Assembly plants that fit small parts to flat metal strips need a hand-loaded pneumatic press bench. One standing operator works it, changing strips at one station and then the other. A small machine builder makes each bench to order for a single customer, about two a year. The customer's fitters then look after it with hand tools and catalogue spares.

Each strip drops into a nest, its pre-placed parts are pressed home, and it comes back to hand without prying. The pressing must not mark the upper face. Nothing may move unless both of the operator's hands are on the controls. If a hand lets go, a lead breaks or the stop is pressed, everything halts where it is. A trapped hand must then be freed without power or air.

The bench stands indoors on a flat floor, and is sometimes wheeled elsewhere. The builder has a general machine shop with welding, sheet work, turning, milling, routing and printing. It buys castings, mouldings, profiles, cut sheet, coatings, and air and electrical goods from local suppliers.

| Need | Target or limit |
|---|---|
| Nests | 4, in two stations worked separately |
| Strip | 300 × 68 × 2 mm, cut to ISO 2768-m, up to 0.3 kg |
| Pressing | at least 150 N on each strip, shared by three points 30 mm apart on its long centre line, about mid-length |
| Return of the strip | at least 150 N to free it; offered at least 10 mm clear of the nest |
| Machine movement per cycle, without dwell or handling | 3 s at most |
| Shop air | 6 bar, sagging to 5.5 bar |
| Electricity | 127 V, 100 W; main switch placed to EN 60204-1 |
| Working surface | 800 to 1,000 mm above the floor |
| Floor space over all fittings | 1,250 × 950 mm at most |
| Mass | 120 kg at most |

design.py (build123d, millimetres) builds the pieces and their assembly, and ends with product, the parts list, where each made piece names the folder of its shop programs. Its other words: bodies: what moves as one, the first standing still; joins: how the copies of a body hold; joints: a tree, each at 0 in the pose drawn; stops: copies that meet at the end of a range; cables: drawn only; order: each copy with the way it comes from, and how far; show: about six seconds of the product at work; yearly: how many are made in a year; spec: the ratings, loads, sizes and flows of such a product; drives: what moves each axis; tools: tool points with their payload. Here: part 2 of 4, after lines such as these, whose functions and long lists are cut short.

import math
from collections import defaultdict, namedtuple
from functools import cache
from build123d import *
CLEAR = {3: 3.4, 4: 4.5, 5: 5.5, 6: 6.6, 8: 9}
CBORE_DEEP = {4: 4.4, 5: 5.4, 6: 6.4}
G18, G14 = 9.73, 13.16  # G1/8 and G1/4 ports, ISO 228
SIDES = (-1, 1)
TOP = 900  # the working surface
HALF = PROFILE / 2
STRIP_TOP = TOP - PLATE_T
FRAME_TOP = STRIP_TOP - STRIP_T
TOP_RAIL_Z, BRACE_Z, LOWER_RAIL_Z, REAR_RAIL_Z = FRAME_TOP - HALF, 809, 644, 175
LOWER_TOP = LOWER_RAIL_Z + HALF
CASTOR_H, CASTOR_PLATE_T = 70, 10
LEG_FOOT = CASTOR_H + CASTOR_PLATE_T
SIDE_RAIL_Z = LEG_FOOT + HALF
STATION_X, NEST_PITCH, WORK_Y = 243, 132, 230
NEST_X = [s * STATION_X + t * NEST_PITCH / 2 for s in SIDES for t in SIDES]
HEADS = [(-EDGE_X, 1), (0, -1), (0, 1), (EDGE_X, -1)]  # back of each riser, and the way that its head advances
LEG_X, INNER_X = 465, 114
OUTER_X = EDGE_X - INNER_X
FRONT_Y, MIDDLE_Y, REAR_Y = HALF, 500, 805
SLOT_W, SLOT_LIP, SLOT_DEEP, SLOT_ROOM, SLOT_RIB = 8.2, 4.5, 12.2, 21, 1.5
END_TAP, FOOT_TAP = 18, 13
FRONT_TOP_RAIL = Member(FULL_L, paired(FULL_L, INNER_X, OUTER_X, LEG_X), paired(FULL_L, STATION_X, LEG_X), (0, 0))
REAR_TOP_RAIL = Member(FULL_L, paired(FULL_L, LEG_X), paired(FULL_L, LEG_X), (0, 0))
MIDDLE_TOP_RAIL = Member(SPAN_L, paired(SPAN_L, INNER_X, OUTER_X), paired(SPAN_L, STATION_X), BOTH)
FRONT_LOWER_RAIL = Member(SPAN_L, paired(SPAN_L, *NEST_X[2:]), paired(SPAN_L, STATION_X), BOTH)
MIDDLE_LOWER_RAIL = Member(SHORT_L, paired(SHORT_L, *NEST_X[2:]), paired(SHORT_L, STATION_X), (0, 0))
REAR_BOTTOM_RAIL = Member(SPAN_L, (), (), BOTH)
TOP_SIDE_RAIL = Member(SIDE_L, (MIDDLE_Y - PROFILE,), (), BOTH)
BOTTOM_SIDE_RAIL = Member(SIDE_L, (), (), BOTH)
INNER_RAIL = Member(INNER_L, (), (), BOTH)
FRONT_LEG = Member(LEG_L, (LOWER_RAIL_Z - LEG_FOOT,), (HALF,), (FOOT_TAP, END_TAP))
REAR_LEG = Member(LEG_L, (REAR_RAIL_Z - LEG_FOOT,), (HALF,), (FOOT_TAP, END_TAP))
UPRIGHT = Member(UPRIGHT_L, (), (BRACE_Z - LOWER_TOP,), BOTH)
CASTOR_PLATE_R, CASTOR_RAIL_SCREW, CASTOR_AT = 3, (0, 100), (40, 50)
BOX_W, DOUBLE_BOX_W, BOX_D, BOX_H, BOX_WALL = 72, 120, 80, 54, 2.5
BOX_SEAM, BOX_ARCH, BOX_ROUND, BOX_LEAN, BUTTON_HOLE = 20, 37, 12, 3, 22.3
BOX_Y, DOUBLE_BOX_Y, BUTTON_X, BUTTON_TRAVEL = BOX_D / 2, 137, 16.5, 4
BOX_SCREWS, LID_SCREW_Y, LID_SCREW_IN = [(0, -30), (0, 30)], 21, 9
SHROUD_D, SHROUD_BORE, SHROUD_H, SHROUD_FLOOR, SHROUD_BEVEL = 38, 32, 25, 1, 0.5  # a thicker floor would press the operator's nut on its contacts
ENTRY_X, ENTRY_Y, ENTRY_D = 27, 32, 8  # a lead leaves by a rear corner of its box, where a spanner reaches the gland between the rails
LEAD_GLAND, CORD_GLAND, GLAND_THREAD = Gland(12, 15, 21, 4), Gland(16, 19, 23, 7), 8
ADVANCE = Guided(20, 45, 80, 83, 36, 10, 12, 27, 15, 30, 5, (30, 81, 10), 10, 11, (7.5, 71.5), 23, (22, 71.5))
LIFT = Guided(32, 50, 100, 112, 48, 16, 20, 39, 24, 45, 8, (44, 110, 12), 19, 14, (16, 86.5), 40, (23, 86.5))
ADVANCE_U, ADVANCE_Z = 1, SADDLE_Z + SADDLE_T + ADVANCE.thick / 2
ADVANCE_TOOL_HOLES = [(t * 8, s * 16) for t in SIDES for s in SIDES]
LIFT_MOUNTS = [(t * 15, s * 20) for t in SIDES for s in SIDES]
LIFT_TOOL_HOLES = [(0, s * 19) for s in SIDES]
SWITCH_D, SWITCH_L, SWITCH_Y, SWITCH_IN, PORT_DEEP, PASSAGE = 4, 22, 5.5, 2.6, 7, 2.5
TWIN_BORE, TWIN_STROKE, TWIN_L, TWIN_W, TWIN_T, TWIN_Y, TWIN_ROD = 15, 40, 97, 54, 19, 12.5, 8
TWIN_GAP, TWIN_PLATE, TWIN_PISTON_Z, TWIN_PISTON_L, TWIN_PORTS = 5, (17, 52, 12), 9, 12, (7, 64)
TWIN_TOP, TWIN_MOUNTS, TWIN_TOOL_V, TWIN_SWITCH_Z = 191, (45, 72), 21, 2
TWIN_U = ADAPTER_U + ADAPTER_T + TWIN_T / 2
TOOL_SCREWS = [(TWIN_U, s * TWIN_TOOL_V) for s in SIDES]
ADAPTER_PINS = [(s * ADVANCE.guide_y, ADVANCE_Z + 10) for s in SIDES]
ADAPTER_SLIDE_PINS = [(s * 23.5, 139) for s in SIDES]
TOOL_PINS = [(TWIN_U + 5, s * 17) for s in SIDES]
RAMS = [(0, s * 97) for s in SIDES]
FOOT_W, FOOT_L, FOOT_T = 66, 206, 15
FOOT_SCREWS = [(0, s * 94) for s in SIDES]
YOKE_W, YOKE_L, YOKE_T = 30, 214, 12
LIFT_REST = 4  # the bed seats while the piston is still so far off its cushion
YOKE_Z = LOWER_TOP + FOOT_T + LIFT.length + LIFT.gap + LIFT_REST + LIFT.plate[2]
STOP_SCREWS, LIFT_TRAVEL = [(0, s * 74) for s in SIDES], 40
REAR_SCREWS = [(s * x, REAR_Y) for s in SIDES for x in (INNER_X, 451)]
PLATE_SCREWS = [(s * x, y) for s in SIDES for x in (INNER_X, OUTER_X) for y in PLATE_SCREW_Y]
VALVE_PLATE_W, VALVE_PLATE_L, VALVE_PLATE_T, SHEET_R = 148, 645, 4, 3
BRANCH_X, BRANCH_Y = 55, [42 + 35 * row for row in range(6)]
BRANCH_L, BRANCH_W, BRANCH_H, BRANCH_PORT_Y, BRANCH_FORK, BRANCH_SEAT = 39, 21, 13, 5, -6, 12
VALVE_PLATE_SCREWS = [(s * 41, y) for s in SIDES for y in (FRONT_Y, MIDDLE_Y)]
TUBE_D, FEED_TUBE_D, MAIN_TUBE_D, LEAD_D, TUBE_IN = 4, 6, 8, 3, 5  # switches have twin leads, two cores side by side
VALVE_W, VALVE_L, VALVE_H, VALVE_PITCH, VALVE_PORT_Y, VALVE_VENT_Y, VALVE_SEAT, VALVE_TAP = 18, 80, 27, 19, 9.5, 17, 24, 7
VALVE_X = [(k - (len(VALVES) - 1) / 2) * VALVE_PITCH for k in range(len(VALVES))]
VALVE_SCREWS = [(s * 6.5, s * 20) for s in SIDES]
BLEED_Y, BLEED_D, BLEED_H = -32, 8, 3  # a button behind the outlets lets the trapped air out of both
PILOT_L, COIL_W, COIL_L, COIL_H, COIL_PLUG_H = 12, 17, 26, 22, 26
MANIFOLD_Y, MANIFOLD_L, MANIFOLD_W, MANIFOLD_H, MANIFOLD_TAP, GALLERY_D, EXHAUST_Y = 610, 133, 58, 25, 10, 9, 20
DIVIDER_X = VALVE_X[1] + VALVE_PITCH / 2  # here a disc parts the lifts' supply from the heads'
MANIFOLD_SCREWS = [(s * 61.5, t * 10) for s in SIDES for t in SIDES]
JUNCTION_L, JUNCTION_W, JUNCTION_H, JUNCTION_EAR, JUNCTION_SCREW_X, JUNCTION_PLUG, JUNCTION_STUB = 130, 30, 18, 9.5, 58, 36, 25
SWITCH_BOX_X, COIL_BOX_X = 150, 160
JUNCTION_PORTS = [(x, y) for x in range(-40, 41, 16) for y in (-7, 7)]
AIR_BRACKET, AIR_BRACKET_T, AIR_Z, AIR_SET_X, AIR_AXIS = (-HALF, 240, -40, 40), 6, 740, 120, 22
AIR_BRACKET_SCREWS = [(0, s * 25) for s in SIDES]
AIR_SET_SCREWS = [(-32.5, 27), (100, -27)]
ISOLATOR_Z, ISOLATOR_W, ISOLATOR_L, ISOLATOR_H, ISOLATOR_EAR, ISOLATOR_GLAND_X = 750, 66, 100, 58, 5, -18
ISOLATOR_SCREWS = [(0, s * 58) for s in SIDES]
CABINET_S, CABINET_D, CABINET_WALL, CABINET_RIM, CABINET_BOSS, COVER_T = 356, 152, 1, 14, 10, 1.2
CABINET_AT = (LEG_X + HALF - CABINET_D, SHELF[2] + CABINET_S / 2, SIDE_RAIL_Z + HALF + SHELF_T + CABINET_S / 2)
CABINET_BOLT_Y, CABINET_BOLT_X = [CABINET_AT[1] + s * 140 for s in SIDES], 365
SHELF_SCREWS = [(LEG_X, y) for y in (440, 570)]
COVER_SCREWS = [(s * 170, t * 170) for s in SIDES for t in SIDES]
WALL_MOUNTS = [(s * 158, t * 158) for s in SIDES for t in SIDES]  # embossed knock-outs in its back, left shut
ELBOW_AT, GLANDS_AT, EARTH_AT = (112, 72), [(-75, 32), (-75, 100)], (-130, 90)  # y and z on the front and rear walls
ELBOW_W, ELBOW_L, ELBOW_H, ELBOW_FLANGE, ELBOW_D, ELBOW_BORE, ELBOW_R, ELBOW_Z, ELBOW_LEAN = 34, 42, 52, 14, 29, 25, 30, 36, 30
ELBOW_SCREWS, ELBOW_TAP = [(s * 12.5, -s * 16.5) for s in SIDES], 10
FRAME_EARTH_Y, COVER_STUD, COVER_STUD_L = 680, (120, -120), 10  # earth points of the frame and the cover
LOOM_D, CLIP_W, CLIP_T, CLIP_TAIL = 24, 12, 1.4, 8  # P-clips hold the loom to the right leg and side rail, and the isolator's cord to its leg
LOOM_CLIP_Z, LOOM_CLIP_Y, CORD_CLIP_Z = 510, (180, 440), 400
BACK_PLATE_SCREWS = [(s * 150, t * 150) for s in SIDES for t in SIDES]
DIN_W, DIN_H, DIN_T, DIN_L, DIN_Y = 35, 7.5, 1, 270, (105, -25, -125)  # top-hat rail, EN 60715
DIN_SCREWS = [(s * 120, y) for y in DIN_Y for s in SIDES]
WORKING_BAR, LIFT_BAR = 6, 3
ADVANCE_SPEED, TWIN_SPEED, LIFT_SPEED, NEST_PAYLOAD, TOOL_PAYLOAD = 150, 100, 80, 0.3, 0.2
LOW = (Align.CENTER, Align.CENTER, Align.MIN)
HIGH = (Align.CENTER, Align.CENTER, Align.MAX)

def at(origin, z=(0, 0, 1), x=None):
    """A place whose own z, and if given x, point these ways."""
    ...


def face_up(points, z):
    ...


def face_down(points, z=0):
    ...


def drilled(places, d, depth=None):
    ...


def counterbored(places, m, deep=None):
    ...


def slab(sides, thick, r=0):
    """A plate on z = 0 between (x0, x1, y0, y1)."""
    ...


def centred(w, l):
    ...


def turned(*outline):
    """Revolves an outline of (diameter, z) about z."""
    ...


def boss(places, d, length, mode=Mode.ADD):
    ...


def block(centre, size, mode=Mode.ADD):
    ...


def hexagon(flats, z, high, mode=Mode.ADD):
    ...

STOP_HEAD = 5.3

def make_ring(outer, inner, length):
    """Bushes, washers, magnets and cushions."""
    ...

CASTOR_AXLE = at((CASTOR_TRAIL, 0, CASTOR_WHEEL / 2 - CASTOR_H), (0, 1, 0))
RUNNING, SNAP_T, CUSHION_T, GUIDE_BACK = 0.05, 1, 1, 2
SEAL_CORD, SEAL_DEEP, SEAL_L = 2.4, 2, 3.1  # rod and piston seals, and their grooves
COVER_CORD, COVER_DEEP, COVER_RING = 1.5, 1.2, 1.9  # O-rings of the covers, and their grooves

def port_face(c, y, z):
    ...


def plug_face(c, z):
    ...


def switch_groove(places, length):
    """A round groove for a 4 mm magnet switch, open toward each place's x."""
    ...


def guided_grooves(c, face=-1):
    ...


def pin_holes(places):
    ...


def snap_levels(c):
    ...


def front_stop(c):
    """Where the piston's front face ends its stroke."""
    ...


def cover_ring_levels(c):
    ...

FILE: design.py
def ring_groove(d, z):
    return [(d, z), (d - 2 * COVER_DEEP, z), (d - 2 * COVER_DEEP, z + COVER_RING), (d, z + COVER_RING)]


def rod_seal_level(c):
    return c.length - 1.5 * SNAP_T - 1 - SEAL_L


@cache
def make_guided_end_cover(c):
    back, ring, flange, nose = 1.5 * SNAP_T, cover_ring_levels(c)[0], c.ports[0] - 2, c.piston_z - CUSHION_T
    d = c.bore
    with BuildPart() as cover:
        turned((0, back), (d, back), *ring_groove(d, ring), (d, flange), (d - 4, flange), (d - 4, nose), (0, nose))
    return cover.part


@cache
def make_guided_rod_cover(c):
    nose, flange, ring, front = front_stop(c) + CUSHION_T, c.ports[1] + 2, cover_ring_levels(c)[1], c.length - 1.5 * SNAP_T
    d, hole = c.bore, c.rod + RUNNING
    with BuildPart() as cover:
        turned((hole, nose), (d - 4, nose), (d - 4, flange), (d, flange), *ring_groove(d, ring), (d, front), (hole, front))
        boss([Pos(0, 0, rod_seal_level(c))], c.rod + 2 * SEAL_DEEP, SEAL_L, Mode.SUBTRACT)
    return cover.part


@cache
def make_snap_ring(bore):
    with BuildPart() as ring:
        add(make_ring(bore + 1.2, bore - 3.5, SNAP_T))
        block((bore / 2, 0, 0), (bore / 2, 4, 3 * SNAP_T), Mode.SUBTRACT)
    return ring.part


PISTON_GROOVES = (1.5, 6.4)  # magnet and seal, from the piston's back


@cache
def make_piston(bore, length, rod):
    """Two grooves take the magnet and the seal; the rod's spigot is riveted into it."""
    d, groove, hole = bore - 2 * RUNNING, bore - 2 * SEAL_DEEP, rod - 3
    steps = [p for z in PISTON_GROOVES for p in ((d, z), (groove, z), (groove, z + SEAL_L), (d, z + SEAL_L))]
    with BuildPart() as piston:
        turned((hole, 0), (d, 0), *steps, (d, length), (hole, length))
    return piston.part


@cache
def make_rod(d, length, back, front):
    """A ground rod from z = 0, with a spigot for the piston behind it and one for the end plate ahead."""
    tail = [(0, -back), (d - 3, -back), (d - 3, 0), (d, 0)] if back else [(0, 0), (d - 1, 0), (d, 0.5)]
    with BuildPart() as rod:
        turned(*tail, (d, length), (d - 3, length), (d - 3, length + front), (0, length + front))
    return rod.part


def guided_rod(c):
    return make_rod(c.rod, c.length + c.gap - c.piston_z - c.piston_l, c.piston_l, c.plate[2] - 1)


def guide_rod(c):
    return make_rod(c.guide, c.length + c.gap - GUIDE_BACK, 0, c.plate[2] - 1)


@cache
def make_guided_plate(c):
    thick, width, high = c.plate
    with BuildPart() as plate:
        slab(centred(thick, width), high, 2)
        drilled([Pos(0, 0)], c.rod - 3)
        drilled([Pos(0, s * c.guide_y) for s in SIDES], c.guide - 3)
        drilled(face_up(LIFT_TOOL_HOLES if c is LIFT else ADVANCE_TOOL_HOLES, high), 6 if c is LIFT else 5)
        if c is ADVANCE:
            pin_holes(face_up([(ADVANCE_Z - z, v) for v, z in ADAPTER_PINS], high))
    return plate.part


PLUG_THREAD = 4


@cache
def make_port_plug(d):
    with BuildPart() as plug:
        Cylinder(d / 2, PLUG_THREAD, align=HIGH)
        hexagon(d / 2, 0, -2.5, Mode.SUBTRACT)
    return plug.part


@cache
def make_magnet_switch():
    with BuildPart() as switch:
        Cylinder(SWITCH_D / 2 + 0.1, SWITCH_L, align=LOW)
        Box(SWITCH_IN, LEAD_D, SWITCH_L, align=(Align.MIN, Align.CENTER, Align.MIN))
    return switch.part


TWIN_BORES = [(0, s * TWIN_Y) for s in SIDES]
TWIN_STOP = TWIN_PISTON_Z + TWIN_PISTON_L + TWIN_STROKE
TWIN_SEAT, TWIN_SHOULDERS, TWIN_SNAPS = TWIN_BORE + 0.6, (TWIN_PORTS[0] - 1.5, TWIN_PORTS[1] + 1.5), (SNAP_T / 2, TWIN_L - 1.5 * SNAP_T)
TWIN_RINGS, TWIN_SEAL_Z = (TWIN_SHOULDERS[0] - 3, TWIN_SHOULDERS[1] + 1.5), TWIN_SHOULDERS[1] + 5
TWIN_GROOVES = [at((s * (TWIN_T / 2 - SWITCH_IN), 0, 0), x=(s, 0, 0)) for s in SIDES]
TWIN_PORT_FACES, TWIN_PLUG_FACES = ([at((0, s * TWIN_W / 2, z), (0, s, 0)) for z in TWIN_PORTS] for s in (1, -1))
TWIN_MOUNT_FACES = [at((-TWIN_T / 2, 0, z), (-1, 0, 0)) for z in TWIN_MOUNTS]


@cache
def make_twin_body():
    with BuildPart() as body:
        slab(centred(TWIN_T, TWIN_W), TWIN_L, 1)
        drilled(face_down(TWIN_BORES), TWIN_BORE)
        drilled(face_down(TWIN_BORES), TWIN_SEAT, TWIN_SHOULDERS[0])
        drilled(face_up(TWIN_BORES, TWIN_L), TWIN_SEAT, TWIN_L - TWIN_SHOULDERS[1])
        boss([place for z in TWIN_SNAPS for place in face_up(TWIN_BORES, z)], TWIN_SEAT + 1.2, SNAP_T, Mode.SUBTRACT)
        switch_groove(TWIN_GROOVES, TWIN_L)
        drilled(TWIN_PORT_FACES + TWIN_PLUG_FACES, 5, 5)
        drilled(TWIN_PORT_FACES, 2)  # joins both bores to the port
        drilled(TWIN_MOUNT_FACES, 4)
        pin_holes([at((-TWIN_T / 2, v, TWIN_TOP - z), (-1, 0, 0)) for v, z in ADAPTER_SLIDE_PINS])
        drilled([at((0, s * TWIN_W / 2, z), (0, s, 0)) for s in SIDES for z in (40, 70.5)], 3, 4.5)  # spare side mounts
    return body.part


@cache
def make_twin_end_cover():
    back, shoulder = TWIN_SNAPS[0] + SNAP_T, TWIN_SHOULDERS[0]
    with BuildPart() as cover:
        turned((0, 0.5), (11, 0.5), (11, back), (TWIN_SEAT, back), *ring_groove(TWIN_SEAT, TWIN_RINGS[0]),
               (TWIN_SEAT, shoulder), (11, shoulder), (11, TWIN_PISTON_Z), (0, TWIN_PISTON_Z))
    return cover.part


@cache
def make_twin_rod_cover():
    hole, shoulder, front = TWIN_ROD + RUNNING, TWIN_SHOULDERS[1], TWIN_SNAPS[1]
    with BuildPart() as cover:
        turned((hole, TWIN_STOP), (12, TWIN_STOP), (12, shoulder), (TWIN_SEAT, shoulder),
               *ring_groove(TWIN_SEAT, TWIN_RINGS[1]), (TWIN_SEAT, front), (hole, front))
        boss([Pos(0, 0, TWIN_SEAL_Z)], TWIN_ROD + 2 * SEAL_DEEP, SEAL_L, Mode.SUBTRACT)
    return cover.part


def twin_rod():
    return make_rod(TWIN_ROD, TWIN_L + TWIN_GAP - TWIN_PISTON_Z - TWIN_PISTON_L, TWIN_PISTON_L, TWIN_PLATE[2] - 1)


@cache
def make_twin_plate():
    with BuildPart() as plate:
        slab(centred(*TWIN_PLATE[:2]), TWIN_PLATE[2], 1)
        drilled(face_down(TWIN_BORES), TWIN_ROD - 3)
        drilled(face_down([(0, v) for _, v in TOOL_SCREWS]), 4)
        pin_holes(face_up([(u - TWIN_U, v) for u, v in TOOL_PINS], TWIN_PLATE[2]))
        drilled([at((0, s * TWIN_PLATE[1] / 2, TWIN_PLATE[2] / 2), (0, s, 0)) for s in SIDES], 3, 2)  # sockets of its set screws
    return plate.part


# ---------------------------------------------------------------- air parts

Throttle = namedtuple("Throttle", "thread thread_l body high outlet_z outlet_l knob")
BIG_THROTTLE, SMALL_THROTTLE = Throttle(G18, 6, 14, 22, 8.5, 21, 7), Throttle(5, 3.5, 9.5, 17, 6.5, 20, 5)


@cache
def make_throttle_stem(t):
    """Hollow bolt, needle, lock nut and knob of a meter-out speed control; the port face is z = 0."""
    core, top = t.body - 4, 2 * t.outlet_z - 2
    with BuildPart() as stem:
        turned((2, -t.thread_l), (t.thread, -t.thread_l), (t.thread, 0), (t.body - 1, 0), (t.body - 1, 2), (core, 2), (core, top), (3, top),
               (3, t.high - 3), (t.knob, t.high - 3), (t.knob, t.high), (0, t.high), (0, t.outlet_z + 1), (2, t.outlet_z + 1))
        hexagon(t.knob + 2.5, top, 2)
        boss([at((0, 0, t.outlet_z), (1, 0, 0))], 1.5, t.body, Mode.SUBTRACT)
    return stem.part


@cache
def make_throttle_body(t):
    """The swivelling body; its push-in outlet points along x."""
    outlet = at((0, 0, t.outlet_z), (1, 0, 0))
    with BuildPart() as body:
        boss([Pos(0, 0, 2)], t.body, 2 * t.outlet_z - 4)
        boss([outlet], 8.4, t.outlet_l - 2.5)
        boss([outlet], 7, t.outlet_l)
        drilled([Pos(0, 0)], t.body - 4)
        boss([outlet], 2, t.outlet_l, Mode.SUBTRACT)
        drilled([outlet * Pos(0, 0, t.outlet_l)], TUBE_D + 0.1, TUBE_IN)
    return body.part


BRANCH_INLET = at((-BRANCH_L / 2, 0, BRANCH_H / 2), (-1, 0, 0))


@cache
def make_branch():
    """A push-in Y: the inlet at -x forks into two outlets at +x, which pass on either side of its screw."""
    outlets = [at((BRANCH_L / 2, s * BRANCH_PORT_Y, BRANCH_H / 2), (1, 0, 0)) for s in SIDES]
    socket = 11
    with BuildPart() as branch:
        with BuildSketch(Plane.YZ):
            with Locations((0, BRANCH_H / 2)):
                SlotOverall(BRANCH_W, BRANCH_H)
        extrude(amount=BRANCH_L / 2 - socket, both=True)
        for ports, body, tube, to_fork in (([BRANCH_INLET], 12.4, FEED_TUBE_D, BRANCH_FORK), (outlets, 9.6, TUBE_D, -BRANCH_FORK)):
            boss([port * Pos(0, 0, -socket) for port in ports], body, socket - 2.5)
            boss([port * Pos(0, 0, -socket) for port in ports], body - 2, socket)  # release collar
            drilled(ports, tube + 0.1, TUBE_IN)
            drilled(ports, tube - 1.5, BRANCH_L / 2 + to_fork)
        with Locations(at((BRANCH_FORK, 0, BRANCH_H / 2), (0, 1, 0))):
            Cylinder(1.75, 2 * BRANCH_PORT_Y + TUBE_D, mode=Mode.SUBTRACT)
        counterbored([Pos(0, 0, BRANCH_H)], 3, BRANCH_H - BRANCH_SEAT)
    return branch.part


VALVE_OUTLETS = face_up([(0, VALVE_PORT_Y), (0, -VALVE_PORT_Y)], VALVE_H)  # to the cap ends, and to the rod ends
VALVE_WAYS = [(0, y) for y in (-VALVE_VENT_Y, 0, VALVE_VENT_Y)]
COIL_PLACES = [Rot(0, 0, turn) * Pos(0, VALVE_L / 2 + PILOT_L, VALVE_H / 2) for turn in (0, 180)]
COIL_GLAND = at((0, COIL_L + 10, COIL_H / 2 + COIL_PLUG_H - 9), (0, 1, 0))


@cache
def make_valve():
    """Lies on its supply and exhaust ports, along y. With both coils off, springs centre the spool and shut all five ports."""
    with BuildPart() as valve:
        slab(centred(VALVE_W, VALVE_L), VALVE_H, 1)
        block((0, 0, VALVE_H / 2), (COIL_W, VALVE_L + 2 * PILOT_L, COIL_H))
        boss([Pos(0, BLEED_Y, VALVE_H)], BLEED_D, BLEED_H)
        drilled(VALVE_OUTLETS, G18, PORT_DEEP)
        drilled(face_down(VALVE_WAYS), 5, PORT_DEEP)
        counterbored(face_up(VALVE_SCREWS, VALVE_H), 3, VALVE_H - VALVE_SEAT)
    return valve.part


@cache
def make_valve_coil():
    """Along y from the pilot's face, with its nut, and its plug to EN 175301-803 form C on the outlets' side."""
    with BuildPart() as coil:
        block((0, COIL_L / 2, 0), (COIL_W, COIL_L, COIL_H))
        boss([at((0, COIL_L, 0), (0, 1, 0))], 12, 8)
        block((0, COIL_L / 2, (COIL_H + COIL_PLUG_H) / 2), (COIL_W - 1, COIL_L - 1, COIL_PLUG_H))
        boss([COIL_GLAND * Pos(0, 0, -11)], 12, 11)
    return coil.part


SUPPLY_PORTS, EXHAUST_PORTS = ([at((s * MANIFOLD_L / 2, y, MANIFOLD_H / 2), (s, 0, 0)) for s in SIDES for y in ys]
                               for ys in ([0], [-EXHAUST_Y, EXHAUST_Y]))
MANIFOLD_TAPS = face_up([(x + dx, y) for x in VALVE_X for dx, y in VALVE_SCREWS], MANIFOLD_H)


@cache
def make_manifold():
    with BuildPart() as manifold:
        slab(centred(MANIFOLD_L, MANIFOLD_W), MANIFOLD_H)
        drilled(SUPPLY_PORTS + EXHAUST_PORTS, G14, MANIFOLD_TAP)
        drilled(EXHAUST_PORTS[:2], GALLERY_D)
        for s, port in zip(SIDES, SUPPLY_PORTS):
            drilled([port], GALLERY_D, MANIFOLD_L / 2 - s * DIVIDER_X - 2)
        drilled(face_up([(x, y) for x in VALVE_X for _, y in VALVE_WAYS], MANIFOLD_H), 5, MANIFOLD_H / 2 - 1)
        drilled(MANIFOLD_TAPS, 3, VALVE_TAP)
        drilled(face_down(MANIFOLD_SCREWS), CLEAR[4])
    return manifold.part


PushIn = namedtuple("PushIn", "thread thread_l body high tube")
FEED_FITTING, MAIN_FITTING = PushIn(G18, 6, 12, 16, FEED_TUBE_D), PushIn(G14, 8, 16, 18, MAIN_TUBE_D)


@cache
def make_push_in(f):
    """A round body, tightened by a key in its bore; the port face is z = 0."""
    collar = f.high - 2.5
    with BuildPart() as fitting:
        turned((0, -f.thread_l), (f.thread, -f.thread_l), (f.thread, 0), (f.body, 0),
               (f.body, collar), (f.body - 2, collar), (f.body - 2, f.high), (0, f.high))
        drilled([Pos(0, 0, f.high)], f.tube + 0.1, TUBE_IN)
        hexagon(f.tube - 2, -f.thread_l, f.thread_l + f.high, Mode.SUBTRACT)
    return fitting.part


SILENCER_THREAD = 8


@cache
def make_silencer():
    with BuildPart() as silencer:
        turned((8, -SILENCER_THREAD), (G14, -SILENCER_THREAD), (G14, 0), (16, 0), (16, 30), (13, 33), (0, 33), (0, 29), (8, 29))
    return silencer.part


AIR_UNITS = {"shut-off": -55, "regulator": -10, "dump": 35, "switch": 70, "lift regulator": 100}  # along the set's x, as the air flows
AIR_WAY, AIR_FITTING = 235, 15
AIR_INLET = at((-100, 0, AIR_AXIS), (-1, 0, 0))
LIFT_OUTLET = AIR_INLET * Pos(0, 0, -AIR_WAY) * Rot(180, 0, 0)
HEAD_OUTLET = at((AIR_UNITS["switch"], -20 - AIR_FITTING, AIR_AXIS), (0, -1, 0))  # branches off ahead of the lift regulator


def on_air_set(unit, way=1):
    return at((AIR_UNITS[unit], way * 20, AIR_AXIS), (0, way, 0))


@cache
def make_air_set_body():
    with BuildPart() as body:
        for unit, x in AIR_UNITS.items():
            block((x, 0, AIR_AXIS), (20 if unit == "switch" else 40, 40, 40))
        block((22.5, 0, AIR_AXIS - 3), (195, 34, 2 * AIR_AXIS - 6))
        for x, y in AIR_SET_SCREWS:
            block((x, y * 0.85, 2), (12, 22, 4))
        drilled(face_up(AIR_SET_SCREWS, 4), CLEAR[5], 4)
        through, branch = LIFT_OUTLET * Rot(180, 0, 0), HEAD_OUTLET * Rot(180, 0, 0)
        boss([through], 15, AIR_WAY - AIR_FITTING)
        boss([through], 11, AIR_WAY)  # ends in a G1/4 coupling plug for the shop's hose
        boss([branch], 15, AIR_FITTING)
        boss([through], 6, AIR_WAY, Mode.SUBTRACT)
        boss([branch], 5.5, 20 + AIR_FITTING, Mode.SUBTRACT)
        drilled([LIFT_OUTLET, HEAD_OUTLET], MAIN_TUBE_D + 0.1, TUBE_IN)
    return body.part


@cache
def make_air_knob():
    with BuildPart() as knob:
        turned((0, 0), (32, 0), (32, 14), (28, 16), (28, 40), (24, 43), (0, 43))
    return knob.part


@cache
def make_air_handle():
    with BuildPart() as handle:
        Cylinder(16, 10, align=LOW)
        block((0, 0, 17), (36, 9, 14))
        drilled([at((12, 5, 17), (0, 1, 0))], 6, 10)  # for a padlock
    return handle.part


@cache
def make_air_bowl():
    with BuildPart() as bowl:
        turned((30, 0), (34, 0), (34, 58), (22, 70), (8, 70), (8, 80), (0, 80), (0, 67), (20, 67), (30, 57))
    return bowl.part


@cache
def make_air_gauge():
    with BuildPart() as gauge:
        turned((0, 0), (12, 0), (12, 5), (40, 5), (40, 22), (36, 22), (36, 20), (0, 20))
    return gauge.part


AIR_COIL_H = 36


@cache
def make_air_coil():
    with BuildPart() as coil:
        slab(centred(18, 28), AIR_COIL_H, 2)
    return coil.part


# ---------------------------------------------------------------- buttons and their boxes


def lid_screws(width):
    return [(s * (width / 2 - LID_SCREW_IN), t * LID_SCREW_Y) for s in SIDES for t in SIDES]


def box_body(width, wall):
    """The closed box's outside, or with a wall the room in it."""
    x, y, top = width / 2 - wall, BOX_D / 2 - wall, BOX_H - wall
    with BuildPart() as body:
        with BuildSketch(Plane.YZ):
            with Locations((0, wall)):
                side = Rectangle(2 * y, top - wall, align=(Align.CENTER, Align.MIN))
            fillet(side.vertices().group_by(Axis.Y)[-1], BOX_ROUND + 2 - wall)
        extrude(amount=x, both=True)
        with BuildSketch(Plane.XZ):
            Polygon((-x, 0), (x, 0), (x, BOX_SEAM), (x - BOX_LEAN, BOX_H + 0.1), (BOX_LEAN - x, BOX_H + 0.1), (-x, BOX_SEAM), align=None)
        extrude(amount=BOX_D, both=True, mode=Mode.INTERSECT)
    return body.part


def box_half(width, mode):
    """The shell with its four screw columns, parted along the arch in its sides."""
    y = BOX_D / 2 - 3
    outside, room = box_body(width, 0), box_body(width, BOX_WALL)
    with BuildPart() as half:
        add(outside)
        add(room, mode=Mode.SUBTRACT)
        boss(face_up(lid_screws(width), 1), 8, BOX_H - 2)
        with BuildSketch(Plane.YZ):
            with BuildLine():
                Polyline((y, BOX_SEAM), (BOX_D, BOX_SEAM), (BOX_D, -1), (-BOX_D, -1), (-BOX_D, BOX_SEAM), (-y, BOX_SEAM))
                ThreePointArc((-y, BOX_SEAM), (0, BOX_ARCH), (y, BOX_SEAM))
            make_face()
        extrude(amount=width, both=True, mode=mode)
    return half.part


LID_SEAT, LID_THREAD = BOX_H - 3, (19, 30)


@cache
def make_box_base(width):
    shell = box_half(width, Mode.INTERSECT)
    with BuildPart() as base:
        add(shell)
        boss(face_up(lid_screws(width), LID_THREAD[0]), 3, BOX_H, Mode.SUBTRACT)
        drilled(face_down(BOX_SCREWS), CLEAR[4], BOX_WALL + 1)
        drilled(face_down([(s * ENTRY_X, ENTRY_Y) for s in SIDES]), ENTRY_D, BOX_WALL + 1)
        drilled([at((s * width / 2, 0, 18), (s, 0, 0)) for s in SIDES], 20.5, 1.4)  # M20 knock-outs
    return base.part


@cache
def make_box_lid(width, buttons):
    shell = box_half(width, Mode.SUBTRACT)
    with BuildPart() as lid:
        add(shell)
        with Locations(*face_up(lid_screws(width), BOX_H)):
            CounterBoreHole(CLEAR[3] / 2, 3, BOX_H - LID_SEAT)
        drilled([Pos(x, 0, BOX_H) for x in buttons], BUTTON_HOLE, BOX_WALL + 1)
    return lid.part


BEZEL_D, BEZEL_H, BARREL_D, BARREL_L, CAP_D, BARREL_BORE = 30, 8, 22, 12, 23, 14  # the lid's face is z = 0
CONTACTS_W, CONTACTS_D, CONTACTS_END = 30, 36, -44


@cache
def make_bezel():
    """Chromed ring and threaded barrel of a 22 mm operator."""
    with BuildPart() as bezel:
        turned((BARREL_BORE, -BARREL_L), (BARREL_D, -BARREL_L), (BARREL_D, 0), (BEZEL_D, 0), (BEZEL_D, 4),
               (BEZEL_D - 3, BEZEL_H), (CAP_D + 0.2, BEZEL_H), (CAP_D + 0.2, 1), (BARREL_BORE, 1))
    return bezel.part


def plunger():
    """The stem of an operator, with the collar that keeps it in the barrel."""
    return [(0, -BARREL_L - 2), (BARREL_BORE + 3, -BARREL_L - 2), (BARREL_BORE + 3, -BARREL_L), (BARREL_BORE - 0.2, -BARREL_L)]


@cache
def make_button_cap():
    seat = 1 + BUTTON_TRAVEL
    with BuildPart() as cap:
        turned(*plunger(), (BARREL_BORE - 0.2, seat), (CAP_D, seat), (CAP_D, BEZEL_H + 0.5), (CAP_D - 2, BEZEL_H + 1.2), (0, BEZEL_H + 1.2))
    return cap.part


@cache
def make_button_shroud():
    """A cup around a start button, whose rim keeps an elbow out; the bezel clamps its floor to the lid."""
    d, bore, c = SHROUD_D, SHROUD_BORE, SHROUD_BEVEL
    with BuildPart() as shroud:
        turned((BUTTON_HOLE, 0), (d, 0), (d, SHROUD_H - c), (d - 2 * c, SHROUD_H), (bore + 2 * c, SHROUD_H),
               (bore, SHROUD_H - c), (bore, SHROUD_FLOOR), (BUTTON_HOLE, SHROUD_FLOOR))
    return shroud.part


STOP_COLLAR, STOP_H = 16, 36


@cache
def make_stop_collar():
    with BuildPart() as collar:
        turned((BARREL_BORE, -BARREL_L), (BARREL_D, -BARREL_L), (BARREL_D, 0), (BEZEL_D, 0), (BEZEL_D, STOP_COLLAR), (BARREL_BORE, STOP_COLLAR))
    return collar.part


@cache
def make_stop_head():
    roof = STOP_COLLAR + BUTTON_TRAVEL
    with BuildPart() as head:
        turned(*plunger(), (BARREL_BORE - 0.2, roof), (BEZEL_D + 0.6, roof), (BEZEL_D + 0.6, 9), (33, 9),
               (34, STOP_H - 8), (36, STOP_H - 5), (36, STOP_H - 3), (31, STOP_H - 0.8), (18, STOP_H), (0, STOP_H))
    return head.part


@cache
def make_key_barrel():
    with BuildPart() as barrel:
        turned(*plunger(), (BARREL_BORE - 0.2, 1.1), (CAP_D, 1.1), (CAP_D, 12), (CAP_D - 3, 15), (0, 15))
        block((0, 0, 15), (2.2, 8, 20), Mode.SUBTRACT)
    return barrel.part


@cache
def make_key():
    with BuildPart() as key:
        with BuildSketch(Plane.YZ):
            with Locations((0, 14)):
                Rectangle(8, 18)
            with Locations((0, 30)):
                RectangleRounded(21, 20, 8)
            with Locations((0, 35)):
                Circle(2, mode=Mode.SUBTRACT)
        extrude(amount=1.1, both=True)
    return key.part


@cache
def make_contact_block():
    """Clips over the barrel's end; its terminals are at the back."""
    top = 3 - BARREL_L
    with BuildPart() as contacts:
        block((0, 0, (top + CONTACTS_END) / 2), (CONTACTS_W, CONTACTS_D, top - CONTACTS_END))
        drilled([Pos(0, 0, top)], BARREL_D, 3)
        drilled([Pos(0, 0, top)], BARREL_BORE + 5, 6 + BUTTON_TRAVEL)
    return contacts.part


# ---------------------------------------------------------------- wiring and cabinet


@cache
def make_junction_box():
    with BuildPart() as box:
        slab(centred(JUNCTION_L, JUNCTION_W), JUNCTION_EAR, 4)
        slab(centred(JUNCTION_L - 28, JUNCTION_W), JUNCTION_H, 2)
        boss(face_up(JUNCTION_PORTS, 1), 9.5, JUNCTION_PLUG - 1)
        boss([at((0, 0, JUNCTION_H / 2), (0, 1, 0))], 14, JUNCTION_STUB)
        drilled([Pos(s * JUNCTION_SCREW_X, 0) for s in SIDES], CLEAR[4])
    return box.part


@cache
def make_cable_tie(bundle):
    with BuildPart() as tie:
        Cylinder(bundle / 2 + 1, 2.5)
        block((bundle / 2 + 2, 0, 0), (4, 4.5, 4))
        Cylinder(bundle / 2, 5, mode=Mode.SUBTRACT)
    return tie.part


def clip_loop(d):
    return at((-d / 2 - CLIP_TAIL, 0, d / 2 + CLIP_T), (0, 1, 0))


@cache
def make_clip(d):
    with BuildPart() as clip:
        slab((clip_loop(d).position.X, CLIP_W / 2, -CLIP_W / 2, CLIP_W / 2), 2 * CLIP_T)
        with Locations(clip_loop(d)):
            Cylinder(d / 2 + CLIP_T, CLIP_W)
            Cylinder(d / 2, CLIP_W, mode=Mode.SUBTRACT)
        drilled([Pos(0, 0)], 5.3)
    return clip.part


CABINET_OPEN = CABINET_D - COVER_T


def on_wall(s, spot):
    """A place on the outside of the cabinet's front (-1) or rear (1) wall, with its x along the cabinet's z."""
    return at((s * CABINET_S / 2, *spot), (s, 0, 0), (0, 0, 1))


CABINET_BOLTS = [at((y - CABINET_AT[1], CABINET_WALL - CABINET_S / 2, x - CABINET_AT[0]), (0, 1, 0))
                 for x in (CABINET_BOLT_X, LEG_X) for y in CABINET_BOLT_Y]


@cache
def make_cabinet():
    inside, wall = CABINET_S - 2 * CABINET_WALL, 2 * CABINET_WALL
    elbow = on_wall(-1, ELBOW_AT)
    with BuildPart() as cabinet:
        slab(centred(CABINET_S, CABINET_S), CABINET_OPEN, 3)
        block((0, 0, CABINET_OPEN / 2), (inside, inside, CABINET_OPEN - wall), Mode.SUBTRACT)
        block((0, 0, CABINET_OPEN), (CABINET_S - 2 * CABINET_RIM, CABINET_S - 2 * CABINET_RIM, 2 * wall), Mode.SUBTRACT)
        boss(face_up(BACK_PLATE_SCREWS, 0), 14, CABINET_BOSS)
        drilled(face_up(BACK_PLATE_SCREWS, CABINET_BOSS), 6, CABINET_BOSS - CABINET_WALL)
        boss(face_up(COVER_SCREWS, CABINET_OPEN - CABINET_BOSS), 11, CABINET_BOSS)
        drilled(face_up(COVER_SCREWS, CABINET_OPEN), 6, CABINET_BOSS)
        drilled(CABINET_BOLTS + [on_wall(1, EARTH_AT)], CLEAR[6], wall)
        drilled([elbow], ELBOW_BORE + 3, wall)
        drilled([elbow * Pos(*p) for p in ELBOW_SCREWS], CLEAR[4], wall)
        drilled([on_wall(1, where) for where in GLANDS_AT], 16.2, wall)
        boss(face_down(WALL_MOUNTS), 14, 1.5)
        boss(face_down(WALL_MOUNTS), 8, 1.5, Mode.SUBTRACT)
    return cabinet.part


@cache
def make_cabinet_cover():
    with BuildPart() as cover:
        slab(centred(CABINET_S, CABINET_S), COVER_T, 3)
        drilled(face_down(COVER_SCREWS), CLEAR[6])
        boss(face_down([COVER_STUD]), 6, COVER_STUD_L)  # welded earth stud
    return cover.part


DIN_CROWN = 27


@cache
def make_din_rail():
    half = [(DIN_CROWN / 2, 0), (DIN_CROWN / 2, DIN_H - DIN_T), (DIN_W / 2, DIN_H - DIN_T),
            (DIN_W / 2, DIN_H), (DIN_CROWN / 2 - DIN_T, DIN_H), (DIN_CROWN / 2 - DIN_T, DIN_T)]
    with BuildPart() as rail:
        with BuildSketch(Plane.YZ):
            Polygon(*half, *[(-y, z) for y, z in reversed(half)], align=None)
        extrude(amount=DIN_L / 2, both=True)
        drilled([Pos(x, 0) for x, _ in DIN_SCREWS[:2]], CLEAR[4])
    return rail.part


@cache
def make_module(m):
    """A case for top-hat rail, with a terminal shoulder above and below its face; the back plate is z = 0."""
    back, shoulder = DIN_H - 3, m.deep - 16
    half = [(m.high / 2, back), (m.high / 2, shoulder), (m.high / 2 - 12, shoulder), (m.high / 2 - 12, m.deep)]
    with BuildPart() as module:
        with BuildSketch(Plane.YZ):
            Polygon(*half, *[(-y, z) for y, z in reversed(half)], align=None)
            with Locations((0, DIN_H - DIN_T / 2)):  # the clip's hooks grip the rail's flanges
                Rectangle(DIN_W, DIN_T, mode=Mode.SUBTRACT)
            Rectangle(DIN_W - 4, 2 * DIN_H, mode=Mode.SUBTRACT)
        extrude(amount=m.wide / 2, both=True)
        count = int(m.wide // 7)
        drilled([Pos((k - (count - 1) / 2) * 7, s * (m.high / 2 - 6), shoulder) for k in range(count) for s in SIDES], 4, 3)  # terminal screws
    return module.part


# The loom's way through the elbow: where its bend begins, its corner, and the neck's mouth
ELBOW_WAY = [Rot(0, 0, -ELBOW_LEAN) * Pos(0, y, z) for y, z in ((0, ELBOW_Z - ELBOW_R), (0, ELBOW_Z), (ELBOW_R, ELBOW_Z))]


@cache
def make_loom_elbow():
    """An empty angled housing, through which the loom runs unbroken to the terminals."""
    bend = ELBOW_WAY[0] * Pos(0, ELBOW_R)
    with BuildPart() as elbow:
        slab(centred(ELBOW_W, ELBOW_L), ELBOW_FLANGE, 3)
        slab(centred(ELBOW_W - 2, ELBOW_L - 2), ELBOW_H, 3)
        for d, mode in ((ELBOW_D, Mode.ADD), (ELBOW_BORE, Mode.SUBTRACT)):
            with BuildSketch(Plane(ELBOW_WAY[0])):
                Circle(d / 2)
            revolve(axis=bend.x_axis.reverse(), revolution_arc=90, mode=mode)
        drilled([Pos(0, 0)], ELBOW_BORE, ELBOW_Z - ELBOW_R)
        drilled(face_down(ELBOW_SCREWS), 4, ELBOW_TAP)
    return elbow.part


ISOLATOR_ENTRY = at((ISOLATOR_GLAND_X, -ISOLATOR_L / 2, ISOLATOR_H / 3), (0, -1, 0))


@cache
def make_isolator_body():
    """The switch in its box, which lies on two ears."""
    with BuildPart() as body:
        slab(centred(ISOLATOR_W, ISOLATOR_L), ISOLATOR_H, 4)
        slab(centred(16, 2 * ISOLATOR_SCREWS[1][1] + 16), ISOLATOR_EAR, 4)
        drilled(face_down(ISOLATOR_SCREWS), CLEAR[5])
        drilled([ISOLATOR_ENTRY], CORD_GLAND.thread, GLAND_THREAD + 2)
        drilled([Pos(0, 0, ISOLATOR_H)], 8.2, 11)
    return body.part


@cache
def make_isolator_plate():
    with BuildPart() as plate:
        slab(centred(48, 48), 5, 3)
        drilled([Pos(0, 0)], 8.2)
    return plate.part


@cache
def make_isolator_knob():
    with BuildPart() as knob:
        turned((0, -10), (8, -10), (8, 5.1), (29, 5.1), (29, 11), (0, 11))
        block((0, 0, 18), (34, 9, 14))
        drilled([at((11, 5, 18), (0, 1, 0))], 6, 10)  # for a padlock
    return knob.part


@cache
def make_gland(g):
    """Body and dome nut, tightened on the cable."""
    dome = g.flats - 1
    with BuildPart() as gland:
        turned((0, -GLAND_THREAD), (g.thread, -GLAND_THREAD), (g.thread, 12), (dome, 12), (dome, g.high - 5), (dome - 6, g.high), (0, g.high))
        hexagon(g.flats, 0, 5)
        hexagon(g.flats, 7, 8)
        drilled([Pos(0, 0)], g.cable)
    return gland.part


RING_NUT_T = 5


@cache
def make_ring_nut(flats, bore):
    with BuildPart() as nut:
        hexagon(flats, 0, RING_NUT_T)
        drilled([Pos(0, 0)], bore)
    return nut.part


LUG_T, LUG_END, LOCK_WASHER_T = 0.8, (22, 0, 2.5), 0.7


@cache
def make_ring_terminal():
    with BuildPart() as terminal:
        Cylinder(6, LUG_T, align=LOW)
        block((9, 0, LUG_T / 2), (12, 5, LUG_T))
        boss([at(LUG_END, (-1, 0, 0))], 4.6, 10)
        drilled([Pos(0, 0)], 6.4)
    return terminal.part


PLUG_L, PLUG_T = 36, 20


@cache
def make_mains_plug():
    """NEMA 5-15P; the cord enters at the origin and the blades point along x."""
    with BuildPart() as plug:
        block((PLUG_L - 11, 0, 0), (22, 25, PLUG_T))
        fillet(plug.edges().filter_by(Axis.X), 5)
        boss([at((0, 0, 0), (1, 0, 0))], 11, 15)
        for s in SIDES:
            block((PLUG_L + 8, s * 6.35, -4), (16, 1.5, 6.3))
        boss([at((PLUG_L, 0, 6), (1, 0, 0))], 4.8, 20)
    return plug.part


# ---------------------------------------------------------------- where each copy sits, and the order of assembly

PLACES, BODIES = defaultdict(list), {"frame": []}
ORDER, JOINS, JOINTS, STOPS, DRIVES, TOOLS, CABLES = [], [], [], [], [], [], []
RIGHT, BACK, UP = Vector(1, 0, 0), Vector(0, 1, 0), Vector(0, 0, 1)
CAP, BUTTON, SUNK, PAN = "Cap screw", "Button screw", "Countersunk screw", "Pan screw"
LOCKED = "Cap screw with thread lock"  # wherever the strokes shake a screw
FLIP = Rot(180, 0, 0)


def numbers(vector, digits=3):
    return [round(v, digits) + 0 for v in Vector(vector)]


def outward(place):
    return place.z_axis.direction


def spot(place, *point):
    return (place * Pos(*point)).position


def fit(name, places, body="frame"):
    """Books copies of a piece and gives their names."""
    first = len(PLACES[name]) + 1
    PLACES[name] += places
    copies = [f"{name}-{first + n}" for n in range(len(places))]
    if body != "frame":
        BODIES.setdefault(body, []).extend(copies)
    return copies


def put(copies, way=UP, travel=100):
    return {"put": copies, "from": numbers(way), "travel": travel}


def led_in(copies, *moves):
    """The straight moves are listed from the place outward."""
    return {"put": copies, "path": [numbers(move) for move in moves]}


def screws(kind, m, length, places, body="frame"):
    return put(fit(f"{kind} M{m}x{length}", places, body), outward(places[0]), length + 15)


def on(place, spots):
    return [place * p for p in spots]


def joined(copies, host, how):
    JOINS.extend([copy, host[0], how] for copy in copies)
    return copies


def built_aside(name, steps, way=UP, travel=300):
    ORDER.extend([{"group": name, "steps": steps}, put(["@" + name], way, travel)])


def slide(name, parent, body, place, travel, ends):
    JOINTS.append({"name": name, "type": "slide", "on": parent, "moves": body,
                   "at": numbers(place.position), "axis": numbers(outward(place)), "range": [0, travel]})
    STOPS.extend({"joint": name, "at": end, "between": pair} for end, pair in zip((0, travel), ends))


def hinge(name, parent, place, held=None, end=None):
    """A joint inside a bought unit, which moves the body of its name; the unit's own brake or detent holds it."""
    JOINTS.append({"name": name, "type": "hinge", "on": parent, "moves": name, "at": numbers(place.position),
                   "axis": numbers(outward(place)), **({"range": [0, end]} if end else {}), **({"holds_by": held} if held else {})})


def air_drive(name, pair, bore, pistons, speed, bar=WORKING_BAR):
    """Rated at pressure times bore, before the seals' friction; the rod's area comes off the return stroke."""
    force = round(pistons * bar / 10 * math.pi * bore ** 2 / 4)
    DRIVES.append({"joint": name, "by": pair, "rated": force, "peak": force, "speed": speed, "brake": False})

# What is screwed to the profiles' slots
CORNERS = [(s, t, at((s * LEG_X, y, CASTOR_H if s == t else LEG_FOOT), (0, 0, s * t), (-s, 0, 0)))
           for s in SIDES for t, y in zip(SIDES, (FRONT_Y, REAR_Y))]
CASTOR_SEATS = face_down([tuple(spot(place, *CASTOR_RAIL_SCREW))[:2] for _, _, place in CORNERS], LEG_FOOT)
FOOT_SEATS = [face_up([(x + dx, WORK_Y + dy) for dx, dy in FOOT_SCREWS], LOWER_TOP) for x in NEST_X]
PLATE_SEATS = face_up(PLATE_SCREWS + REAR_SCREWS, FRAME_TOP)
VALVE_PLATE_SEATS = face_up(VALVE_PLATE_SCREWS, LOWER_TOP)
SHELF_Z = SIDE_RAIL_Z + HALF
SHELF_SEATS = face_up(SHELF_SCREWS + [(LEG_X, y) for y in CABINET_BOLT_Y], SHELF_Z)
EARTH_SEAT = Pos(LEG_X, FRAME_EARTH_Y, SHELF_Z)
LOOM_CLIPS = [at((LEG_X - HALF, FRONT_Y, LOOM_CLIP_Z), -RIGHT)] + face_down([(LEG_X, y) for y in LOOM_CLIP_Y], TOP_RAIL_Z - HALF)
ISOLATOR, CORD_CLIP = (at((LEG_X + HALF, REAR_Y, z), RIGHT) for z in (ISOLATOR_Z, CORD_CLIP_Z))
ISOLATOR_SEATS = on(ISOLATOR, face_up(ISOLATOR_SCREWS, 0))
AIR_BRACKET_AT = at((-LEG_X - HALF, REAR_Y, AIR_Z), -RIGHT, -BACK)
AIR_SEATS = on(AIR_BRACKET_AT, face_up(AIR_BRACKET_SCREWS, 0))
SWITCH_BOXES = {s: Pos(s * SWITCH_BOX_X, MIDDLE_Y, LOWER_TOP) for s in SIDES}
COIL_BOX = at((COIL_BOX_X, MIDDLE_Y, LOWER_RAIL_Z - HALF), -UP, -RIGHT)
JUNCTIONS = [*SWITCH_BOXES.values(), COIL_BOX]
JUNCTION_SEATS = [on(box, [Pos(s * JUNCTION_SCREW_X, 0) for s in SIDES]) for box in JUNCTIONS]
SLOT_SEATS = {6: CASTOR_SEATS + sum(FOOT_SEATS, []) + PLATE_SEATS + VALVE_PLATE_SEATS + SHELF_SEATS + AIR_SEATS + [EARTH_SEAT],
              5: LOOM_CLIPS + ISOLATOR_SEATS + [CORD_CLIP], 4: sum(JUNCTION_SEATS, [])}


def raised(seats, height):
    return [seat * Pos(0, 0, height) for seat in seats]


def end_screws(member, place):
    """Their heads stand off by a lip's thickness, slide into the neighbour's slot, and are tightened through its key hole."""
    ends = [place * Pos(0, 0, -SLOT_LIP) * FLIP, place * Pos(0, 0, member.length + SLOT_LIP)]
    return [screws(BUTTON, 8, 20, [end]) for end, depth in zip(ends, member.taps) if depth == END_TAP]


def slot_nuts(member, place):
    """They go in from the end, with their tails toward the member's middle."""
    nuts, along = [], outward(place)
    for m, seats in SLOT_SEATS.items():
        local = [(seat, (place.inverse() * seat).position) for seat in seats]
        nuts += fit(f"Slot nut M{m}", [at(spot(seat, 0, 0, -SLOT_LIP), outward(seat), along if p.Z < member.length / 2 else -along)
                                       for seat, p in local if 0 < p.Z < member.length and abs(math.hypot(p.X, p.Y) - HALF) < 0.1])
    return [put(nuts, along, member.length)] if nuts else []


def add_member(name, member, place, way, travel=1100):
    copy = fit(name, [place])
    built_aside(copy[0].lower(), [put(copy)] + slot_nuts(member, place) + end_screws(member, place), way, travel)


def cross_rail(name, member, y, z, way):
    add_member(name, member, at((-member.length / 2, y, z), RIGHT), way)


def lengthwise(x, z):
    return at((x, FRONT_Y + HALF, z), BACK)


def inner_rail(x, z):
    add_member("Inner rail", INNER_RAIL, lengthwise(x, z), RIGHT * math.copysign(1, x), 600)


def station_frame(s):
    """Two uprights and the brace between them."""
    brace, posts = lengthwise(s * STATION_X, BRACE_Z), face_up([(s * STATION_X, y) for y in (FRONT_Y, MIDDLE_Y)], LOWER_TOP)
    steps = [put(fit("Inner rail", [brace]))] + end_screws(INNER_RAIL, brace) + [put(fit("Upright", posts), -UP)]
    built_aside(f"station frame {(s + 3) // 2}", steps + [step for post in posts for step in end_screws(UPRIGHT, post)], RIGHT * s, 400)


def build_frame():
    cross_rail("Middle top rail", MIDDLE_TOP_RAIL, MIDDLE_Y, TOP_RAIL_Z, UP)
    inner_rail(-INNER_X, TOP_RAIL_Z)
    station_frame(-1)
    inner_rail(-OUTER_X, TOP_RAIL_Z)
    cross_rail("Middle lower rail", MIDDLE_LOWER_RAIL, MIDDLE_Y, LOWER_RAIL_Z, RIGHT)
    inner_rail(NEST_X[1], LOWER_RAIL_Z)
    inner_rail(NEST_X[0], LOWER_RAIL_Z)
    cross_rail("Front lower rail", FRONT_LOWER_RAIL, FRONT_Y, LOWER_RAIL_Z, RIGHT)
    inner_rail(INNER_X, TOP_RAIL_Z)
    inner_rail(NEST_X[2], LOWER_RAIL_Z)
    station_frame(1)
    inner_rail(NEST_X[3], LOWER_RAIL_Z)
    inner_rail(OUTER_X, TOP_RAIL_Z)
    for s in SIDES:
        add_member("Top side rail", TOP_SIDE_RAIL, lengthwise(s * LEG_X, TOP_RAIL_Z), BACK, 600)
        add_member("Front leg", FRONT_LEG, Pos(s * LEG_X, FRONT_Y, LEG_FOOT), -UP, 300)
    cross_rail("Front top rail", FRONT_TOP_RAIL, FRONT_Y, TOP_RAIL_Z, RIGHT)
    cross_rail("Rear top rail", REAR_TOP_RAIL, REAR_Y, TOP_RAIL_Z, RIGHT)
    for s in SIDES:
        add_member("Rear leg", REAR_LEG, Pos(s * LEG_X, REAR_Y, LEG_FOOT), RIGHT * s, 100)
    cross_rail("Rear bottom rail", REAR_BOTTOM_RAIL, REAR_Y, REAR_RAIL_Z, -UP)
    for s in SIDES:
        add_member("Bottom side rail", BOTTOM_SIDE_RAIL, lengthwise(s * LEG_X, SIDE_RAIL_Z), -UP, 100)
    ORDER.extend([put(fit("Castor plate", [place for _, _, place in CORNERS]), -UP),
                  screws(BUTTON, 8, 20, face_down([(p.position.X, p.position.Y) for _, _, p in CORNERS], CASTOR_H)),
                  screws(CAP, 6, 20, raised(CASTOR_SEATS, CASTOR_PLATE_T))])
    for n, (_, t, place) in enumerate(CORNERS, 1):
        x, y, _ = spot(place, *CASTOR_AT)
        castor, swivel, axle = Pos(x, y, CASTOR_H) * Rot(0, 0, 90 * t), f"castor swivel {n}", f"castor axle {n}"
        head, fork, wheel = fit("Castor head", [castor]), fit("Castor fork", [castor], swivel), fit("Castor wheel", [castor], axle)
        ORDER.extend([put(head + fork + wheel, -UP), put(fit("Thin nut M10", [Pos(x, y, LEG_FOOT)]), UP, 15)])
        hinge(swivel, "frame", castor, fork + head)
        hinge(axle, swivel, castor * CASTOR_AXLE, wheel + fork)


AIR_SET = AIR_BRACKET_AT * Pos(AIR_SET_X, 0, AIR_BRACKET_T)
BRANCH_Z = LOWER_TOP + VALVE_PLATE_T
MANIFOLD = Pos(0, MANIFOLD_Y, LOWER_TOP) * FLIP
VALVE_PLACES = on(MANIFOLD, face_up([(x, 0) for x in VALVE_X], MANIFOLD_H))


def branch_place(s, row):
    return Pos(s * BRANCH_X, BRANCH_Y[row], BRANCH_Z) * Rot(0, 0, 90 - 90 * s)


def screwed_in(name, ports):
    return [put(fit(name, [port]), outward(port), 30) for port in ports]


def build_air_supply():
    branches = [branch_place(s, row) for s in SIDES for row in range(len(BRANCH_Y))]
    steps = [put(fit("Valve plate", [Pos(0, 0, LOWER_TOP)])), put(fit("Y branch", branches)), screws(CAP, 3, 16, raised(branches, BRANCH_SEAT)),
             put(fit("Manifold", [MANIFOLD]), -UP), screws(CAP, 4, 30, on(MANIFOLD, face_up(MANIFOLD_SCREWS, MANIFOLD_H))),
             *screwed_in("Supply fitting", on(MANIFOLD, SUPPLY_PORTS)), *screwed_in("Silencer", on(MANIFOLD, EXHAUST_PORTS))]
    for valve in VALVE_PLACES:
        steps += [put(fit("Solenoid valve", [valve]) + fit("Valve coil", on(valve, COIL_PLACES)), -UP),
                  screws(PAN, 3, 30, on(valve, face_up(VALVE_SCREWS, VALVE_SEAT))), put(fit("Outlet fitting", on(valve, VALVE_OUTLETS)), -UP)]
    ORDER.extend([{"group": "valve plate", "steps": steps}, led_in(["@valve plate"], UP * 20, BACK * 900),
                  screws(BUTTON, 6, 14, raised(VALVE_PLATE_SEATS, VALVE_PLATE_T))])
    for box, seats in zip(JUNCTIONS, JUNCTION_SEATS):
        ORDER.extend([put(fit("Distribution box", [box]), outward(box), 60), screws(CAP, 4, 20, raised(seats, JUNCTION_EAR))])
    body = fit("Air set body", [AIR_SET])
    unit = body + fit("Filter bowl", [AIR_SET * on_air_set("regulator", -1)]) + fit("Dump valve coil", [AIR_SET * on_air_set("dump")])
    unit += fit("Pressure gauge", [AIR_SET * Pos(AIR_UNITS[name], 0, AIR_AXIS + 20) for name in ("regulator", "lift regulator")])
    for name, piece, end in (("shut-off", "Shut-off handle", 90), ("regulator", "Regulator knob", None), ("lift regulator", "Regulator knob", None)):
        place = AIR_SET * on_air_set(name)
        unit += fit(piece, [place], name)
        hinge(name, "frame", place, unit[-1:] + body, end)  # a regulator's knob has some turns only, and is pushed down to lock
    ORDER.extend([put(fit("Air bracket", [AIR_BRACKET_AT]), -RIGHT), screws(BUTTON, 6, 16, raised(AIR_SEATS, AIR_BRACKET_T)),
                  put(unit, -RIGHT), put(fit(f"{CAP} M5x10", on(AIR_SET, face_up(AIR_SET_SCREWS, 4))), -RIGHT)])


def guided_cylinder(kind, c, place, body, out=0):
    """Gives all copies of the unit with its rods so far out, its barrel and rod, and the pairs that meet at the ends of its stroke."""
    def parts(name, levels, ys=(0,), where="frame"):
        return fit(f"{kind} {name}", [place * Pos(0, y, z + out if where == body else z) for z in levels for y in ys], where)
    guides, (rear_ring, front_ring) = (-c.guide_y, c.guide_y), cover_ring_levels(c)
    barrel, cushions = parts("barrel", [0]), parts("cushion", [c.piston_z - CUSHION_T, front_stop(c)])
    piston, rod = parts("piston", [c.piston_z], where=body), parts("piston rod", [c.piston_z + c.piston_l], where=body)
    copies = (barrel + cushions + piston + rod + parts("guide bush", [c.length - c.bush_l], guides) + parts("end cover", [0]) + parts("rod cover", [0])
              + parts("cover ring", [rear_ring, front_ring]) + parts("snap ring", snap_levels(c)) + parts("rod seal", [rod_seal_level(c)])
              + fit(f"{kind} port plug", [place * plug_face(c, z) for z in c.plugs])
              + parts("magnet", [c.piston_z + PISTON_GROOVES[0]], where=body) + parts("piston seal", [c.piston_z + PISTON_GROOVES[1]], where=body)
              + parts("guide rod", [GUIDE_BACK], guides, body) + parts("end plate", [c.length + c.gap], where=body))
    return copies, barrel + rod, [piston + [cushion] for cushion in cushions]


def guided_switches(c, travel, out=0):
    """One sits over the magnet at rest, the other after so much travel."""
    rest = c.piston_z + out + PISTON_GROOVES[0] + (SEAL_L - SWITCH_L) / 2
    return [groove * Pos(0, 0, z) for groove, z in zip(guided_grooves(c), (rest, rest + travel))]


def speed_controls(size, places, body="frame"):
    return [put(fit(f"{size} speed control stem", [place], body) + fit(f"{size} speed control body", [place], body), outward(place), 15)
            for place in places]


def lift_place(x):
    return Pos(x, WORK_Y, LOWER_TOP + FOOT_T) * Rot(0, 0, 180)


def lift_throttles(x):
    return [at((lift_place(x) * port_face(LIFT, LIFT.port_y, z)).position, RIGHT, (0, -1, 0)) for z in LIFT.ports]


def build_lift(n, x):
    place, body, yoke = lift_place(x), f"lift {n}", Pos(x, WORK_Y, YOKE_Z)
    cylinder, pair, _ = guided_cylinder("Lift", LIFT, place, body, LIFT_REST)
    switches = joined(fit("Magnet switch", on(place, guided_switches(LIFT, LIFT_TRAVEL, LIFT_REST))), pair, "clamp")
    foot = Pos(x, WORK_Y, LOWER_TOP)
    built_aside(f"lift cylinder {n}", [put(cylinder), put(switches, -UP), put(fit("Foot plate", [foot]), -UP),
                                       screws(LOCKED, 6, 20, on(foot, face_down(LIFT_MOUNTS, CBORE_DEEP[6])))])
    ORDER.extend([screws(CAP, 6, 20, raised(FOOT_SEATS[n - 1], FOOT_T - CBORE_DEEP[6]))] + speed_controls("Large", lift_throttles(x)))
    stop_screws = fit("Stop screw M8x45", face_up([(x + dx, WORK_Y + dy) for dx, dy in STOP_SCREWS], STRIP_TOP - LIFT_TRAVEL - STOP_HEAD), body)
    built_aside(f"yoke {n}", [put(fit("Yoke", [yoke], body)), put(fit("Ram", on(yoke, face_up(RAMS, YOKE_T)), body)),
                              screws(LOCKED, 5, 25, on(yoke, face_down(RAMS)), body),
                              put(fit("Nut M8", on(yoke, face_up(STOP_SCREWS, YOKE_T)), body)), put(stop_screws)])
    slide(body, "frame", body, place, LIFT_TRAVEL, [[f"Bed-{n}", "Top plate-1"], [stop_screws[0], "Top plate-1"]])
    air_drive(body, pair, LIFT.bore, 1, LIFT_SPEED, LIFT_BAR)


def head_place(n):
    x, way = HEADS[n - 1]
    return Pos(x, WORK_Y, TOP) * Rot(0, 0, 90 - 90 * way)
